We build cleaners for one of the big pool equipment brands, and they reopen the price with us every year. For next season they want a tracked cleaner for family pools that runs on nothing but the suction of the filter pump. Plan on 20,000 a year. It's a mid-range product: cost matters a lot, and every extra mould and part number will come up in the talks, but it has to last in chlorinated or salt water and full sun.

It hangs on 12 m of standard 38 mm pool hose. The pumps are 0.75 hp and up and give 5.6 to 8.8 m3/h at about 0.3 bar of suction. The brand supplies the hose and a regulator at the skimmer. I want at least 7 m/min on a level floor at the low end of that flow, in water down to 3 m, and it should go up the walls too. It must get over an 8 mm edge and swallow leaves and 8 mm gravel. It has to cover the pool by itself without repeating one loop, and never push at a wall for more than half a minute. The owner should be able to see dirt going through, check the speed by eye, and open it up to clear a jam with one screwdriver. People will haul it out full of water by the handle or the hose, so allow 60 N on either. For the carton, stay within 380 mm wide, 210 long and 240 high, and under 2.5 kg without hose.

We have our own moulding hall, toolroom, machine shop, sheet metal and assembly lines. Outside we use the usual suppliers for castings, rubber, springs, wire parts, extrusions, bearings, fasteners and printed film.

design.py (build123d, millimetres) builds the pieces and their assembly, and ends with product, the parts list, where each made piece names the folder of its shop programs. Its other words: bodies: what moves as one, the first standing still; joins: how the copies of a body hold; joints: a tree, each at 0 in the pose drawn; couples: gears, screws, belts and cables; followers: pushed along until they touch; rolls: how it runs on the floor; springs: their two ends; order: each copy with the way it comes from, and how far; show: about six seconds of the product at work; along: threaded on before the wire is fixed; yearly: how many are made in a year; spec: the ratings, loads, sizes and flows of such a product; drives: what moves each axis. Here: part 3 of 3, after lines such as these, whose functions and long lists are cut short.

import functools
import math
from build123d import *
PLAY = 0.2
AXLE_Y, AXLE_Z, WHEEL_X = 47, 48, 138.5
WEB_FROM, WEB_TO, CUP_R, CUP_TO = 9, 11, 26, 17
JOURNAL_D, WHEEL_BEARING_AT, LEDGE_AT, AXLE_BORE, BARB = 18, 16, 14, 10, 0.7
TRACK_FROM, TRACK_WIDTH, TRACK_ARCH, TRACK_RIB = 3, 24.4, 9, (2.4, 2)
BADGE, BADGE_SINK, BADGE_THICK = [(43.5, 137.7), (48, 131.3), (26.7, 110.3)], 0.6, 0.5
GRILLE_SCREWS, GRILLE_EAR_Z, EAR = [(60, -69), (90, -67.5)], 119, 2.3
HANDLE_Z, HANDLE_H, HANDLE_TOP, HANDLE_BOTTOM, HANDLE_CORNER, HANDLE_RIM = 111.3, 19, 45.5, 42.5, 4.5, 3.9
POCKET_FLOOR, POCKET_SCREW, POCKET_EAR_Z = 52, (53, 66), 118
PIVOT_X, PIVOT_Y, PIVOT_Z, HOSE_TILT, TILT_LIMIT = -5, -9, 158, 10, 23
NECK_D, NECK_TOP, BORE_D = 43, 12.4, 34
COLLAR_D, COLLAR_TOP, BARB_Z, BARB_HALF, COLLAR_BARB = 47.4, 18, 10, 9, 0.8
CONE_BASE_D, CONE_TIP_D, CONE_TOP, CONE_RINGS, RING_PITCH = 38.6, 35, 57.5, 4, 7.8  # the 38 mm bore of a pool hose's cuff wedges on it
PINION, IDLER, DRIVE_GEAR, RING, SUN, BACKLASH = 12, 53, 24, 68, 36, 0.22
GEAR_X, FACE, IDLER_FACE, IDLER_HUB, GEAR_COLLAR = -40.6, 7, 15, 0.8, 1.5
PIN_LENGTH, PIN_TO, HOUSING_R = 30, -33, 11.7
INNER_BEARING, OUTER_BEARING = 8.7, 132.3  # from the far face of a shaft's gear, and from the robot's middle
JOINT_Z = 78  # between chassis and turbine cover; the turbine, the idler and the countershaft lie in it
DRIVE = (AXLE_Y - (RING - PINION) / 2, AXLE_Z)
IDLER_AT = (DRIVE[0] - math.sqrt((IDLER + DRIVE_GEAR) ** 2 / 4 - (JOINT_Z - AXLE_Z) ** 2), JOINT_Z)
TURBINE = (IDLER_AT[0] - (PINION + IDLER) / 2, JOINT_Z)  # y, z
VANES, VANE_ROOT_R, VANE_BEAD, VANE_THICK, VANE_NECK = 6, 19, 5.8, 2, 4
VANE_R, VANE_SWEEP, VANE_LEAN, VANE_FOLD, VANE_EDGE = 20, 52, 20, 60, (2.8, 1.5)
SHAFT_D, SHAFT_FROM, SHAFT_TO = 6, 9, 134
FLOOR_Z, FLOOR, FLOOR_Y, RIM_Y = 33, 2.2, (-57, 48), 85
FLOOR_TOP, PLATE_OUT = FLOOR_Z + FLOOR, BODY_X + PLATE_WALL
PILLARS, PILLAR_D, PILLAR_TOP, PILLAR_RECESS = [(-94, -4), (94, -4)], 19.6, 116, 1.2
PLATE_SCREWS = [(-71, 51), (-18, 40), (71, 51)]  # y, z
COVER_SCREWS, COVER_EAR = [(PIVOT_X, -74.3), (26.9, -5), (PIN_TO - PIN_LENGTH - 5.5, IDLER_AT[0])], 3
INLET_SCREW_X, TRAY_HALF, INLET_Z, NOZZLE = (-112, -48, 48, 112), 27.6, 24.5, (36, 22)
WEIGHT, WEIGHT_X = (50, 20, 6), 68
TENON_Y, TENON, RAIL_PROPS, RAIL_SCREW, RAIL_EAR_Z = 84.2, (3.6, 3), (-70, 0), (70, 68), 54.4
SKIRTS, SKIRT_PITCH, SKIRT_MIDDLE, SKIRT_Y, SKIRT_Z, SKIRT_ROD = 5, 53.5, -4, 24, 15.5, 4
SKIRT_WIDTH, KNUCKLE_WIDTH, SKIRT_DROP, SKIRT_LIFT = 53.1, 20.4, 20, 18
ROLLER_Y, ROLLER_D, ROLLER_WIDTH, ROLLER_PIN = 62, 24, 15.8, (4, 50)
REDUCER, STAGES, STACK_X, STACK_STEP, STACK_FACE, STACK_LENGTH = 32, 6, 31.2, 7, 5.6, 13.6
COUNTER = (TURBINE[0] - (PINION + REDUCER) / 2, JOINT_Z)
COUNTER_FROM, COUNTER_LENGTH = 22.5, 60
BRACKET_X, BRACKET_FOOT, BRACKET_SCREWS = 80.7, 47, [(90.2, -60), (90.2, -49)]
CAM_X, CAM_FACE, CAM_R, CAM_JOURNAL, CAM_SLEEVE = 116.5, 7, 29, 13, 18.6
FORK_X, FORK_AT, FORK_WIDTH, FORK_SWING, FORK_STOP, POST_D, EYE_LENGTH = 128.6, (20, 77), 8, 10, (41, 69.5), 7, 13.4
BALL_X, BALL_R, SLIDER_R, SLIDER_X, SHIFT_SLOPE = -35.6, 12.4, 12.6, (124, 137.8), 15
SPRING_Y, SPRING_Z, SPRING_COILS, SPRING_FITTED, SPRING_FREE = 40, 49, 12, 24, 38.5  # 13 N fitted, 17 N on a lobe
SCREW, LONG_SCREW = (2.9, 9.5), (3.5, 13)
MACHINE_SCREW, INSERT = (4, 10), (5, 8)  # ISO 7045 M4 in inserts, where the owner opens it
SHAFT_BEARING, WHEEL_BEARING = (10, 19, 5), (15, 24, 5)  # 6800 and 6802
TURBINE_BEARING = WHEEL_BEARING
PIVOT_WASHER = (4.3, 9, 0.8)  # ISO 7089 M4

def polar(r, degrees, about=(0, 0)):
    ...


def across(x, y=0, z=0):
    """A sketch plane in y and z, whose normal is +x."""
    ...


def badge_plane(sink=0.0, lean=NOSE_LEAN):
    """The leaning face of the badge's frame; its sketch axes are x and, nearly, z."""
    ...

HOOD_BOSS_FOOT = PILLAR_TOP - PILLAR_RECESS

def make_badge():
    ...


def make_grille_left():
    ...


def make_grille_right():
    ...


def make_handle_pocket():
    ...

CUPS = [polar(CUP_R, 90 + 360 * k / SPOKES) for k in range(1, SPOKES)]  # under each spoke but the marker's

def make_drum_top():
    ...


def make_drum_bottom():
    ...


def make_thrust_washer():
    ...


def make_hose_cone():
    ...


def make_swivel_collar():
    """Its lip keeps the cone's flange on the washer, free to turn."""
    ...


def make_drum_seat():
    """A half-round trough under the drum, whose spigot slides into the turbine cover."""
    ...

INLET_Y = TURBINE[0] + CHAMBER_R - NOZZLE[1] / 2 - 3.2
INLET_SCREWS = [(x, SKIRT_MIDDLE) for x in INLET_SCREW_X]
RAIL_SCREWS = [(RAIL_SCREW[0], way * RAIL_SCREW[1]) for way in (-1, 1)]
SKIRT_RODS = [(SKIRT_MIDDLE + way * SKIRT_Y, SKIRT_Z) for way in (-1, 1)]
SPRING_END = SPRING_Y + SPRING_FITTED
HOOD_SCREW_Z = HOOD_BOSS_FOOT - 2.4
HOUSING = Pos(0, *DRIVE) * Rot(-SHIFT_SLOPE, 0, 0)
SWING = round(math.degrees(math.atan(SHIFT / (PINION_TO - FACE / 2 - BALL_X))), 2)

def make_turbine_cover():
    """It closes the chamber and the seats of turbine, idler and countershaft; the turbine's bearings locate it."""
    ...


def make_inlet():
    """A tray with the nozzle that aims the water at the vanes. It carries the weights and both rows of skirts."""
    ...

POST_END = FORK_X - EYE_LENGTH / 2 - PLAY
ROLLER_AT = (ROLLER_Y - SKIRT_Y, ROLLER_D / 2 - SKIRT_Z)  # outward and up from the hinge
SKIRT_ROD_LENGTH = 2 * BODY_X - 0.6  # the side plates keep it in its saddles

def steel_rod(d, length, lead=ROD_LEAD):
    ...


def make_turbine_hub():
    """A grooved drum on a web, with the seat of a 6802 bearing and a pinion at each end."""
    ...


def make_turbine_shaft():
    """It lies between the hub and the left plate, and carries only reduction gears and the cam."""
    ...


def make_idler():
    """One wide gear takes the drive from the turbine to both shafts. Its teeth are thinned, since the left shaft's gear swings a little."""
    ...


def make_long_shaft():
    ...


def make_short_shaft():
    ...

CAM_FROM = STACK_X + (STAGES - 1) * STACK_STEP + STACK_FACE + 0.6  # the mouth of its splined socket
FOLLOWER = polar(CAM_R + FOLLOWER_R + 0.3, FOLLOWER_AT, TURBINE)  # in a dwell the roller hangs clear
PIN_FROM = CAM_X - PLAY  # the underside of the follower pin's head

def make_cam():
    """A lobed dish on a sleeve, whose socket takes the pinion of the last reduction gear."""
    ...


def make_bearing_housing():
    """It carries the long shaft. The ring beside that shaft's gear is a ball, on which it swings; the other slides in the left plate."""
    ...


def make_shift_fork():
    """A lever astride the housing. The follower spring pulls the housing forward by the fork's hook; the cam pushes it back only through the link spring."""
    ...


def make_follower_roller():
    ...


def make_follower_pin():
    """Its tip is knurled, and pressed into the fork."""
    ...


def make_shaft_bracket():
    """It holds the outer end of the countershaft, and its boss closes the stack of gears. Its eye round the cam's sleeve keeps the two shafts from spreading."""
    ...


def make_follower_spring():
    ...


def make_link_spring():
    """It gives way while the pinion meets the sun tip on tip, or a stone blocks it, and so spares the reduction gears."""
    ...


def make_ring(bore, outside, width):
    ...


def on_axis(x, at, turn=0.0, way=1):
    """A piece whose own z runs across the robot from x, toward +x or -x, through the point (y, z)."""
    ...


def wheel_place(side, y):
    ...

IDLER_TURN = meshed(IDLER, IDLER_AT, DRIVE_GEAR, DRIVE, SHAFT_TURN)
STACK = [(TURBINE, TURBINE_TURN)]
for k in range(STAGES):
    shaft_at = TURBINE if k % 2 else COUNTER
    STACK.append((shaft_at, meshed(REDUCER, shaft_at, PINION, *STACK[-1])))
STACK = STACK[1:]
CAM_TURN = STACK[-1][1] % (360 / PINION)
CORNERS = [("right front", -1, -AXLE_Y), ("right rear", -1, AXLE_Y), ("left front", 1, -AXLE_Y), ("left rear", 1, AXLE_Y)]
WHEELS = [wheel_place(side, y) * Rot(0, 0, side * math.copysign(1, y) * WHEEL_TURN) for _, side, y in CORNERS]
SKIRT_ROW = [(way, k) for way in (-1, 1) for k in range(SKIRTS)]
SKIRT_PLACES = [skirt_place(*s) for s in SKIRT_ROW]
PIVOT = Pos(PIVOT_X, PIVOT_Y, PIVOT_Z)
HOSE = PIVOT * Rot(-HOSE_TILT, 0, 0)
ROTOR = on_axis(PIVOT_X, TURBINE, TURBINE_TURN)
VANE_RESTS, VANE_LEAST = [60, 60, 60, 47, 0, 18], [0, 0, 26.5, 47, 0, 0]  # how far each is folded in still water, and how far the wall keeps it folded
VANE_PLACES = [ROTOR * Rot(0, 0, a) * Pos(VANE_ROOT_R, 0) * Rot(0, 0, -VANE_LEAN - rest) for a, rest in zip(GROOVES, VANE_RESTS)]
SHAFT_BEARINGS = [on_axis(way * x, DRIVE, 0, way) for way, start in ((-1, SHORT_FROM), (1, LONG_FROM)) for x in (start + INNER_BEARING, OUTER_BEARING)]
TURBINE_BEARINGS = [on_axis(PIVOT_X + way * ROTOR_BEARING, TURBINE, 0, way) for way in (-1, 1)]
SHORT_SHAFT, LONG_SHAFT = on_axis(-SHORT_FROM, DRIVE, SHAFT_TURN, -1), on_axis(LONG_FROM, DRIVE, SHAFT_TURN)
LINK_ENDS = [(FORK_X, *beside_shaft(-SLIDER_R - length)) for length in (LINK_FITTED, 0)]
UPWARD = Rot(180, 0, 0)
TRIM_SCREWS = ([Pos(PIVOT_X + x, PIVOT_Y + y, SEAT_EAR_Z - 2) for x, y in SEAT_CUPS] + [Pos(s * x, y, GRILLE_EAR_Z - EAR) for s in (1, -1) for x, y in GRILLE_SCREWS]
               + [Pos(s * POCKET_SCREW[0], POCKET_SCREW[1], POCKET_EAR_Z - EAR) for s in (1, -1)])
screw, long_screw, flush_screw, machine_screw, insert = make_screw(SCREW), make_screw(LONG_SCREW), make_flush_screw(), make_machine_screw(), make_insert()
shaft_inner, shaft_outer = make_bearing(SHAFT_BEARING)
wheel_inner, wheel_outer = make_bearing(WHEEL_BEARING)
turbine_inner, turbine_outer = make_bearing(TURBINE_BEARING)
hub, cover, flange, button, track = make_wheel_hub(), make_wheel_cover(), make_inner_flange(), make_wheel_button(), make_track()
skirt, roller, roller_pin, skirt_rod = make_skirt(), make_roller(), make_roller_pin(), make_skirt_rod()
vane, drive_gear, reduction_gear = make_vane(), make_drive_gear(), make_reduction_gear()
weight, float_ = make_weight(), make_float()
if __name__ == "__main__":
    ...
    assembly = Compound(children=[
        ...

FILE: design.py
        Location() * make_grille_left(),  # Left grille-1
        Location() * make_grille_right(),  # Right grille-1
        badge_plane(BADGE_SINK).location * Pos(0, BADGE[1][1]) * make_badge(),  # Badge-1
        Location() * make_handle_pocket(),  # Handle pocket-1
        *[Pos(*at, PILLAR_TOP) * float_ for at in PILLARS],  # Float
        PIVOT * make_drum_seat(),  # Drum seat-1
        HOSE * make_drum_top(),  # Drum top-1
        HOSE * make_drum_bottom(),  # Drum bottom-1
        HOSE * Pos(0, 0, NECK_TOP) * make_thrust_washer(),  # Thrust washer-1
        HOSE * make_hose_cone(),  # Hose cone-1
        HOSE * make_swivel_collar(),  # Swivel collar-1
        Location() * make_turbine_cover(),  # Turbine cover-1

        Location() * make_inlet(),  # Inlet-1
        *[Pos(s * WEIGHT_X, SKIRT_MIDDLE, FLOOR_Z - WEIGHT[2] / 2 - 0.3) * Rot(0, 0, 90) * weight for s in (-1, 1)],  # Weight
        ROTOR * make_turbine_hub(),  # Turbine hub-1
        *[place * vane for place in VANE_PLACES],  # Vane
        on_axis(SHAFT_FROM, TURBINE) * make_turbine_shaft(),  # Turbine shaft-1
        *[place * turbine_inner for place in TURBINE_BEARINGS],  # Turbine bearing inner ring
        *[place * turbine_outer for place in TURBINE_BEARINGS],  # Turbine bearing outer ring
        on_axis(GEAR_X - IDLER_FACE / 2, IDLER_AT, IDLER_TURN) * make_idler(),  # Idler gear-1
        on_axis(PIN_TO - PIN_LENGTH, IDLER_AT) * steel_rod(SHAFT_D, PIN_LENGTH, 0.6),  # Idler pin-1
        SHORT_SHAFT * make_short_shaft(),  # Short drive shaft-1
        LONG_SHAFT * make_long_shaft(),  # Long drive shaft-1
        *[place * drive_gear for place in (SHORT_SHAFT, LONG_SHAFT)],  # Drive gear
        *[place * shaft_inner for place in SHAFT_BEARINGS],  # Shaft bearing inner ring
        *[place * shaft_outer for place in SHAFT_BEARINGS],  # Shaft bearing outer ring
        HOUSING * make_bearing_housing(),  # Bearing housing-1
        across(FORK_X).location * make_shift_fork(),  # Shift fork-1
        on_axis(CAM_X + CAM_FACE / 2, FOLLOWER) * make_follower_roller(),  # Follower roller-1
        on_axis(PIN_FROM, FOLLOWER, 0, -1) * make_follower_pin(),  # Follower pin-1
        on_axis(POST_END, FORK_AT, 0, -1) * make_ring(*PIVOT_WASHER),  # Pivot washer-1
        Pos(FORK_X, SPRING_Y, SPRING_Z) * Rot(-90, 0, 0) * make_follower_spring(),  # Follower spring-1
        Pos(LINK_ENDS[0]) * Rot(-90 - SHIFT_SLOPE, 0, 0) * make_link_spring(),  # Link spring-1
        on_axis(COUNTER_FROM, COUNTER) * steel_rod(SHAFT_D, COUNTER_LENGTH, 0.6),  # Countershaft-1
        *[on_axis(STACK_X + k * STACK_STEP, *place) * reduction_gear for k, place in enumerate(STACK)],  # Reduction gear
        on_axis(CAM_FROM, TURBINE, CAM_TURN) * make_cam(),  # Steering cam-1
        Location() * make_shaft_bracket(),  # Shaft bracket-1
        *[place * hub for place in WHEELS],  # Wheel hub
        *[place * cover for place in WHEELS],  # Wheel cover
        *[place * flange for place in WHEELS],  # Inner flange
        *[place * button for place in WHEELS],  # Wheel button
        *[place * Pos(0, 0, WHEEL_BEARING_AT) * wheel_inner for place in WHEELS],  # Wheel bearing inner ring
        *[place * Pos(0, 0, WHEEL_BEARING_AT) * wheel_outer for place in WHEELS],  # Wheel bearing outer ring
        *[place * Pos(*at, CUP_TO - 2) * UPWARD * screw for place in WHEELS for at in CUPS],  # Wheel screw
        *[wheel_place(side, 0) * Pos(0, 0, TRACK_FROM) * track for side in (-1, 1)],  # Track
        *[on_axis(-SKIRT_ROD_LENGTH / 2, at) * skirt_rod for at in SKIRT_RODS],  # Skirt rod
        *[place * skirt for place in SKIRT_PLACES],  # Skirt
        *[place * Pos(*ROLLER_AT, -ROLLER_PIN[1] / 2) * roller_pin for place in SKIRT_PLACES],  # Roller pin
        *[place * Pos(*ROLLER_AT) * Rot(a, 0, 0) * Pos(0, 0, KNUCKLE_WIDTH / 2 + PLAY) * roller for place in SKIRT_PLACES for a in (0, 180)],  # Roller
        *[place * UPWARD * screw for place in TRIM_SCREWS],  # Trim screw
        *[Pos(*at, BRACKET_FOOT + 2.6) * screw for at in BRACKET_SCREWS],  # Bracket screw
        *[Pos(*at, FLOOR_Z - 2) * UPWARD * screw for at in INLET_SCREWS],  # Inlet screw
        *[Pos(*at, RAIL_EAR_Z + EAR) * screw for at in RAIL_SCREWS],  # Rail screw
        *[Pos(*at, HOOD_BOSS_FOOT) * UPWARD * insert for at in PILLARS],  # Hood insert
        *[Pos(*at, HOOD_SCREW_Z) * UPWARD * machine_screw for at in PILLARS],  # Hood screw
        *[Pos(*at, JOINT_Z) * insert for at in COVER_SCREWS],  # Cover insert
        *[Pos(*at, JOINT_Z + COVER_EAR) * machine_screw for at in COVER_SCREWS],  # Cover screw
        on_axis(POST_END - PIVOT_WASHER[2], FORK_AT, 0, -1) * long_screw,  # Pivot screw-1
        *[on_axis(s * PLATE_OUT, at, 0, s) * flush_screw for s in (-1, 1) for at in PLATE_SCREWS],  # Plate screw
    ])


# ---------------------------------------------------------------- product

X, LEFT, RIGHT, UP, DOWN = [1, 0, 0], [1, 0, 0], [-1, 0, 0], [0, 0, 1], [0, 0, -1]
WHITE, GREY, MID_GREY, DARK, BLACK = (f"#{tone} plastic" for tone in ("efece2", "9b9a99", "858585", "4a4a4c", "1c1c1d"))
POM, STAINLESS, STEEL = "acetal (POM)", "stainless steel 316", "stainless steel"
HOSE_AXIS = [0, math.sin(math.radians(HOSE_TILT)), math.cos(math.radians(HOSE_TILT))]
MADE = [
    # hood and trim
    ("Hood", "ABS", GREY), ("Left grille", "ABS", BLACK), ("Right grille", "ABS", BLACK), ("Badge", "PC", "#2a62ad plastic"),
    ("Handle pocket", "ABS", BLACK), ("Float", "foam", WHITE), ("Front panel", "ABS", GREY), ("Rear rail", "ABS", GREY),
    # hose joint
    ("Drum seat", "ABS", DARK), ("Drum top", "PC", "clear"), ("Drum bottom", "PC", "clear"), ("Thrust washer", "PET", WHITE),
    ("Hose cone", POM, MID_GREY), ("Swivel collar", POM, MID_GREY),
    # chassis
    ("Chassis", "ABS", BLACK), ("Right side plate", "ABS", DARK), ("Left side plate", "ABS", DARK), ("Turbine cover", "ABS", DARK),
    ("Inlet", "ABS", BLACK), ("Weight", STAINLESS, STEEL),
    # turbine and wheel drive
    ("Turbine hub", POM, WHITE), ("Vane", POM, WHITE), ("Turbine shaft", STAINLESS, STEEL), ("Idler gear", POM, WHITE),
    ("Short drive shaft", "PP-GF30", BLACK), ("Long drive shaft", "PP-GF30", BLACK), ("Drive gear", POM, WHITE),
    # steering
    ("Bearing housing", POM, GREY), ("Reduction gear", POM, WHITE), ("Steering cam", POM, WHITE), ("Shaft bracket", "ABS", DARK),
    ("Shift fork", POM, GREY), ("Follower roller", POM, WHITE), ("Follower pin", STAINLESS, STEEL),
    ("Follower spring", STAINLESS, STEEL), ("Link spring", STAINLESS, STEEL),
    # wheels, tracks and skirts
    ("Wheel hub", POM, BLACK), ("Wheel cover", "ABS", GREY), ("Inner flange", "ABS", GREY), ("Wheel button", POM, GREY), ("Track", "TPU", "#232323 rubber"),
    ("Skirt rod", STAINLESS, STEEL), ("Skirt", POM, GREY), ("Roller", "PP", BLACK), ("Roller pin", STAINLESS, STEEL),
]


def copies(name, *numbers):
    return [f"{name}-{n}" for n in numbers]


def run(name, first, last):
    return copies(name, *range(first, last + 1))


def tapping(size):
    return stainless("TAPPING {}x{}".format(*size))


def stainless(name):
    return {"bought": name, "finish": STEEL, "material": STAINLESS}


def plastic_bearing(number, size, grams):
    return {"bought": "open ball bearing {} ({} x {} x {}), POM races and glass balls".format(number, *size), "material": POM, "finish": WHITE, "grams": grams}


def hinge(name, at, on="frame", axis=X, **more):
    return {"name": name, "type": "hinge", "on": on, "moves": name, "at": list(at), "axis": axis, **more}


def gears(follows, drive, ratio, between):
    return {"follows": follows, "drive": drive, "ratio": ratio, "between": between}


def put(names, way=None, travel=None, **more):
    return {"put": [names] if isinstance(names, str) else names, **({"from": way, "travel": travel} if way else {}), **more}


def bearing(kind, n):
    return [f"{kind} bearing outer ring-{n}", f"{kind} bearing inner ring-{n}"]


def wheel_steps(track, way):
    """Two wheels and their track, built aside."""
    front_wheel, rear_wheel = 2 * track - 1, 2 * track
    return [put(copies("Wheel hub", front_wheel, rear_wheel)),
            put(bearing("Wheel", front_wheel), way, 20), put(bearing("Wheel", rear_wheel), way, 20),
            put(copies("Inner flange", front_wheel, rear_wheel), way, 35),
            put(f"Track-{track}", way, 35),
            put(copies("Wheel cover", front_wheel, rear_wheel), way, 20),
            put(run("Wheel screw", 4 * front_wheel - 3, 4 * rear_wheel), [-v for v in way], 30)]


def skirt_steps(n, way):
    return [put(f"Skirt-{n}"), put(f"Roller pin-{n}", LEFT, 50), put(f"Roller-{2 * n - 1}", [way, 0, 0], 20), put(f"Roller-{2 * n}", [-way, 0, 0], 20)]


STAGE_NAMES = [f"reduction {k + 1}" for k in range(STAGES - 1)] + ["cam"]
SKIRT_NUMBERS = range(1, 2 * SKIRTS + 1)
WHEEL_RPM = 31
TURBINE_RPM = WHEEL_RPM * RING / PINION * DRIVE_GEAR / PINION
# Open vanes reach 39.8 from the axis and folded ones 27.2. Of the pump's flow, 15% slip in at the bearings and round the drum.
# With the regulator shut, 0.3 bar draw 7 m3/h through hose and running turbine, and 5.6 through the stalled one. Level travel at 31 rpm takes 5.6.
FLOW, STALLED_FLOW, SWEPT, GAPS = 7, 5.6, 20.5e-6, 235e-6  # m3/h; m3 a radian, open less folded; m2 past the vanes, with their contraction


def turbine_torque(flow, rpm):
    """N m, from the pressure that drives the rest of the flow through the gaps: 0.07 bar running, 0.16 stalled."""
    return round(500 * ((0.85 * flow / 3600 - SWEPT * rpm * math.pi / 30) / GAPS) ** 2 * SWEPT, 2)


RATED, PEAK = turbine_torque(FLOW, TURBINE_RPM), turbine_torque(STALLED_FLOW, 0)
SHOW_TURN = round(2 * 6 * TURBINE_RPM, -1)
FOLDED = {f"vane {n}": rest - VANE_FOLD for n, rest in enumerate(VANE_RESTS, 1) if rest < VANE_FOLD}

# No cables, boards or sensors: the supply is the pool pump's suction, 5.6 to 8.8 m3/h, through inlet, turbine, drum and cone.
product = {
    "name": "Suction-driven tracked pool cleaner",
    "yearly": 20000,
    "pieces": {
        **{name: {"folder": name.lower().replace(" ", "_"), "material": material, "finish": finish} for name, material, finish in MADE},
        **{f"{name} screw": tapping(SCREW) for name in ("Wheel", "Trim", "Bracket", "Inlet", "Rail")},
        **{f"{name} screw": stainless("ISO7045 M{}x{}".format(*MACHINE_SCREW)) for name in ("Hood", "Cover")},
        **{f"{name} insert": stainless(f"INSERT M{MACHINE_SCREW[0]}x{INSERT[1]}") for name in ("Hood", "Cover")},
        "Pivot screw": tapping(LONG_SCREW),
        "Plate screw": {"bought": "countersunk tapping screw ISO 7050 ST3.5 x 13, A4", "finish": STEEL, "material": STAINLESS, "grams": 0.9,
                        "threads": [{"male": True, "d": LONG_SCREW[0], "pitch": -1.3, "from": [0, 0, -1.8], "to": [0, 0, -LONG_SCREW[1]]}]},
        "Pivot washer": stainless("ISO7089 M4"),
        "Countershaft": stainless(f"ISO2338 {SHAFT_D}x{COUNTER_LENGTH}"), "Idler pin": stainless(f"ISO2338 {SHAFT_D}x{PIN_LENGTH}"),
        "Shaft bearing inner ring": plastic_bearing(6800, SHAFT_BEARING, 0.4), "Shaft bearing outer ring": plastic_bearing(6800, SHAFT_BEARING, 1.1),
        "Wheel bearing inner ring": plastic_bearing(6802, WHEEL_BEARING, 0.5), "Wheel bearing outer ring": plastic_bearing(6802, WHEEL_BEARING, 1.5),
        "Turbine bearing inner ring": plastic_bearing(6802, TURBINE_BEARING, 0.5), "Turbine bearing outer ring": plastic_bearing(6802, TURBINE_BEARING, 1.5),
    },
    "bodies": {
        "frame": ["Chassis-1"],
        "turbine": ["Turbine hub-1", *copies("Turbine bearing inner ring", 1, 2)],
        **{f"vane {n}": [f"Vane-{n}"] for n in range(1, VANES + 1)},
        "idler": ["Idler gear-1"],
        "right shaft": ["Short drive shaft-1", "Drive gear-1", *copies("Shaft bearing inner ring", 1, 2)],
        "steering": ["Bearing housing-1", *copies("Shaft bearing outer ring", 3, 4)],
        "fork": ["Shift fork-1", "Follower pin-1"],
        "follower roller": ["Follower roller-1"],
        "left shaft": ["Long drive shaft-1", "Drive gear-2", *copies("Shaft bearing inner ring", 3, 4)],
        **{name: [f"Reduction gear-{k + 1}"] + ["Steering cam-1"] * (name == "cam") for k, name in enumerate(STAGE_NAMES)},
        **{f"{name} wheel": [f"{piece}-{n}" for piece in ("Wheel hub", "Wheel cover", "Inner flange", "Wheel bearing outer ring")] + run("Wheel screw", 4 * n - 3, 4 * n)
           for n, (name, _, _) in enumerate(CORNERS, 1)},
        "hose tilt": ["Drum top-1", "Drum bottom-1", "Swivel collar-1", "Thrust washer-1"],
        "hose swivel": ["Hose cone-1"],
        **{f"skirt {n}": [f"Skirt-{n}"] for n in SKIRT_NUMBERS},
        **{f"rollers {n}": [f"Roller pin-{n}", *copies("Roller", 2 * n - 1, 2 * n)] for n in SKIRT_NUMBERS},
    },
    "joins": [
        ["Badge-1", "Hood-1", "glue"], ["Drum top-1", "Drum bottom-1", "weld"], ["Swivel collar-1", "Drum top-1", "snap"],
        *[[name, "Hood-1", "press"] for name in copies("Float", 1, 2)],
        *[[name, "Hood-1", "press"] for name in copies("Hood insert", 1, 2)], *[[name, "Chassis-1", "press"] for name in run("Cover insert", 1, 3)],
        ["Follower pin-1", "Shift fork-1", "press"],
        # The plastic bearings and the drive gears are light push fits, which shoulders hold both ways
        *[[name, "Turbine hub-1", "press"] for name in copies("Turbine bearing inner ring", 1, 2)],
        *[[name, "Right side plate-1", "press"] for name in copies("Shaft bearing outer ring", 1, 2)],
        *[[name, "Bearing housing-1", "press"] for name in copies("Shaft bearing outer ring", 3, 4)],
        *[[name, shaft, "press"] for n, shaft in ((1, "Short drive shaft-1"), (2, "Long drive shaft-1"))
          for name in [f"Drive gear-{n}", *copies("Shaft bearing inner ring", 2 * n - 1, 2 * n)]],
        *[[f"{piece}-{n}", f"Wheel hub-{n}", how] for n in range(1, 5) for piece, how in (("Inner flange", "snap"), ("Wheel bearing outer ring", "press"))],
        *[[f"Wheel button-{n}", f"{'Right' if n < 3 else 'Left'} side plate-1", "snap"] for n in range(1, 5)],
        *[[name, f"Roller pin-{n}", "press"] for n in SKIRT_NUMBERS for name in copies("Roller", 2 * n - 1, 2 * n)],
    ],
    "joints": [
        hinge("turbine", (PIVOT_X, *TURBINE), after=FOLDED),
        *[hinge(f"vane {n}", place.position, "turbine", range=[rest - VANE_FOLD, rest - least], holds_by="load")
          for n, (place, rest, least) in enumerate(zip(VANE_PLACES, VANE_RESTS, VANE_LEAST), 1)],
        hinge("idler", (GEAR_X - IDLER_FACE / 2, *IDLER_AT)),
        hinge("right shaft", (-OUTER_BEARING, *DRIVE)),
        hinge("fork", (FORK_X, *FORK_AT), range=[0, FORK_SWING]),
        hinge("follower roller", (CAM_X + CAM_FACE / 2, *FOLLOWER), "fork"),
        hinge("steering", (BALL_X, *DRIVE), axis=[0, *polar(1, 90 - SHIFT_SLOPE)], range=[0, SWING], after={"fork": FORK_SWING}),
        hinge("left shaft", (OUTER_BEARING, *DRIVE), "steering"),
        *[hinge(name, (STACK_X + k * STACK_STEP + STACK_FACE, *STACK[k][0])) for k, name in enumerate(STAGE_NAMES)],
        *[hinge(f"{name} wheel", (side * (WHEEL_X + WHEEL_BEARING_AT), y, AXLE_Z)) for name, side, y in CORNERS],
        # Nothing holds the drum: it follows the hose
        hinge("hose tilt", PIVOT.position, range=[HOSE_TILT - TILT_LIMIT, HOSE_TILT + TILT_LIMIT], holds_by="load"),
        hinge("hose swivel", (HOSE * Pos(0, 0, COLLAR_TOP)).position, "hose tilt", HOSE_AXIS),
        *[hinge(f"skirt {n}", place.position, axis=[way, 0, 0], range=[-SKIRT_DROP, SKIRT_LIFT], holds_by="load", lifted=True)
          for n, place, (way, _) in zip(SKIRT_NUMBERS, SKIRT_PLACES, SKIRT_ROW)],
        *[hinge(f"rollers {n}", (place * Pos(*ROLLER_AT)).position, f"skirt {n}") for n, place in zip(SKIRT_NUMBERS, SKIRT_PLACES)],
    ],
    "couples": [
        gears("idler", "turbine", -PINION / IDLER, ["Idler gear-1", "Turbine hub-1"]),
        *[gears(f"{side} shaft", "idler", -IDLER / DRIVE_GEAR, [f"Drive gear-{n}", "Idler gear-1"]) for n, side in ((1, "right"), (2, "left"))],
        gears("right rear wheel", "right shaft", PINION / RING, ["Wheel hub-2", "Short drive shaft-1"]),
        # This is the forward mesh. While a lobe holds the housing back, the same pinion drives the hub's sun, at -PINION / SUN
        gears("left rear wheel", "left shaft", PINION / RING, ["Wheel hub-4", "Long drive shaft-1"]),
        # The belts are the toothed tracks, which run round with the wheels
        *[{"follows": f"{side} front wheel", "drive": f"{side} rear wheel", "between": copies("Wheel hub", 2 * n, 2 * n - 1), "belt": f"Track-{n}"}
          for n, side in ((1, "right"), (2, "left"))],
        *[gears(name, (["turbine"] + STAGE_NAMES)[k], -PINION / REDUCER, [f"Reduction gear-{k + 1}", f"Reduction gear-{k}" if k else "Turbine hub-1"])
          for k, name in enumerate(STAGE_NAMES)],
    ],
    "followers": [{"joint": "fork", "between": ["Follower roller-1", "Steering cam-1"], "toward": -1},
                  {"joint": "steering", "between": ["Bearing housing-1", "Shift fork-1"], "toward": 1}],
    "springs": [{"copy": "Follower spring-1", "from": ["fork", [FORK_X, SPRING_Y, SPRING_Z]], "to": ["frame", [FORK_X, SPRING_END, SPRING_Z]]},
                {"copy": "Link spring-1", "from": ["fork", list(LINK_ENDS[0])], "to": ["steering", list(LINK_ENDS[1])]}],
    # The motor is the vaned hub in the chamber that chassis and cover form, driven by the pool's pump
    "drives": [{"joint": "turbine", "by": ["Turbine cover-1", "Turbine hub-1"], "rated": RATED, "peak": PEAK, "speed": round(6 * TURBINE_RPM)}],
    # The hubs roll on the tracks, and the tracks on the floor
    "rolls": {"along": [0, -1, 0], "driven_by": "right rear wheel",
              "wheels": [[f"{name} wheel", f"Wheel hub-{n}"] for n, (name, _, _) in enumerate(CORNERS, 1)]
              + [[f"rollers {n}", *copies("Roller", 2 * n - 1, 2 * n)] for n in SKIRT_NUMBERS]},
    "order": [
        put("Chassis-1"), put(run("Cover insert", 1, 3), UP, 50),
        {"group": "right drive", "steps": [put("Right side plate-1"), put(bearing("Shaft", 1), LEFT, 15), put(bearing("Shaft", 2), RIGHT, 30),
                                           put("Short drive shaft-1", RIGHT, 120), put("Drive gear-1", LEFT, 15)]},
        put("@right drive", path=[[-2.4, 0, 0], [0, 0, 130]]), put(run("Plate screw", 1, 3), RIGHT, 30),
        put(["Front panel-1", "Rear rail-1"], path=[[3, 0, 0], [0, 0, 80]]), put(copies("Rail screw", 1, 2), UP, 80),
        {"group": "steering", "steps": [put("Bearing housing-1"), put(bearing("Shaft", 3), RIGHT, 12), put(bearing("Shaft", 4), LEFT, 12),
                                        put("Long drive shaft-1", LEFT, 200), put("Drive gear-2", RIGHT, 15)]},
        put("@steering", UP, 100),
        # Idler and turbine are lowered into open seats, and their teeth roll into mesh.
        {"group": "idler", "steps": [put("Idler gear-1"), put("Idler pin-1", LEFT, 30)]}, put("@idler", UP, 80),
        {"group": "rotor", "steps": [put("Turbine hub-1"), put(bearing("Turbine", 1), RIGHT, 20), put(bearing("Turbine", 2), LEFT, 20), put(run("Vane", 1, VANES), LEFT, 70)]},
        put("@rotor", UP, 100), put("Countershaft-1", UP, 60), put("Turbine cover-1", UP, 70), put(run("Cover screw", 1, 3), UP, 70),
        put("Turbine shaft-1", LEFT, 145),
        *[put(f"Reduction gear-{k + 1}", path=[[(140 if k % 2 else 86.5) - STACK_X - k * STACK_STEP, 0, 0], [0, 0, 80]]) for k in range(STAGES)],
        put("Shaft bracket-1", path=[[140 - BRACKET_X, 0, 0], [0, 0, 90]]), put(copies("Bracket screw", 1, 2), UP, 90), put("Steering cam-1", LEFT, 80),
        {"group": "fork", "steps": [put("Shift fork-1"), put("Follower roller-1", RIGHT, 15), put("Follower pin-1", RIGHT, 20)]},
        {"group": "left plate", "steps": [put("Left side plate-1"), put("@fork", RIGHT, 30), put("Pivot washer-1", RIGHT, 15), put("Pivot screw-1", RIGHT, 25)]},
        put("@left plate", LEFT, 40), put(run("Plate screw", 4, 6), LEFT, 30),
        put(["Link spring-1", "Follower spring-1"], path=[[-19, 0, 0], [0, 0, 80]]),
        {"group": "hose joint", "steps": [put("Drum bottom-1"), put("Drum top-1", HOSE_AXIS, 20), put("Thrust washer-1", HOSE_AXIS, 20),
                                          put("Hose cone-1", HOSE_AXIS, 20), put("Swivel collar-1", HOSE_AXIS, 55)]},
        {"group": "hood", "steps": [put("Hood-1"), put(copies("Hood insert", 1, 2), DOWN, 80), put("@hose joint", DOWN, 160), put("Drum seat-1", DOWN, 110),
                                    put(["Left grille-1", "Right grille-1"], path=[[0, 3, 0], [0, 0, -80]]), put("Handle pocket-1", path=[[0, -2, 0], [0, 0, -80]]),
                                    put(run("Trim screw", 1, len(TRIM_SCREWS)), DOWN, 110), put(copies("Float", 1, 2), DOWN, 90), put("Badge-1", [0, -1, 0], 15)]},
        put("@hood", UP, 100), put(copies("Hood screw", 1, 2), DOWN, 130),
        *[{"group": f"skirt {n}", "steps": skirt_steps(n, way)} for n, (way, _) in zip(SKIRT_NUMBERS, SKIRT_ROW)],
        {"group": "inlet", "steps": [put("Inlet-1"), *[put(f"@skirt {n}", DOWN, 40) for n in SKIRT_NUMBERS], put(copies("Skirt rod", 1, 2), LEFT, 280),
                                     put(copies("Weight", 1, 2), UP, 15)]},
        put("@inlet", DOWN, 40), put(run("Inlet screw", 1, len(INLET_SCREWS)), DOWN, 40),
        {"group": "right track", "steps": wheel_steps(1, RIGHT)}, put("@right track", RIGHT, 30),
        {"group": "left track", "steps": wheel_steps(2, LEFT)}, put("@left track", LEFT, 30),
        put(copies("Wheel button", 1, 2), RIGHT, 25), put(copies("Wheel button", 3, 4), LEFT, 25),
    ],
    "show": [
        {"move": FOLDED, "seconds": 0.3},
        {"move": {"turbine": SHOW_TURN, "hose tilt": -12, "hose swivel": 120, "skirt 3": 15}, "seconds": 2, "steady": True},
        {"move": {"turbine": 2 * SHOW_TURN, "hose tilt": 30, "hose swivel": 240, "skirt 3": 0, "skirt 8": 15}, "seconds": 2, "steady": True},
        {"move": {"turbine": 3 * SHOW_TURN, "hose tilt": 0, "hose swivel": 360, "skirt 8": 0}, "seconds": 2, "steady": True},
    ],
    "spec": {"size": [340, 190, 217], "grams": 2000, "use": "swimming pool, wet, outdoor", "depth_m": 3,
             # lifted full of water by the handle or by the hose, and stalled
             "loads": [{"on": "Handle pocket-1", "newtons": 60, "way": UP, "at": [0, POCKET_SCREW[1], HANDLE_Z + HANDLE_H / 2]},
                       {"on": "Hose cone-1", "newtons": 60, "way": HOSE_AXIS, "at": list((HOSE * Pos(0, 0, CONE_TOP)).position)},
                       {"joint": "turbine", "newton_metres": PEAK}],
             # The 0.3 bar are suction. The bore is for leaves, which pass between two vanes; stones pass skirts and folded vanes up to 11 mm. The running gaps have no seals
             "flows": [{"of": "water", "bar": 0.3, "in": [PIVOT_X, INLET_Y, INLET_Z + 3], "out": list((HOSE * Pos(0, 0, CONE_TOP - 3)).position), "bore": 16}]},
}
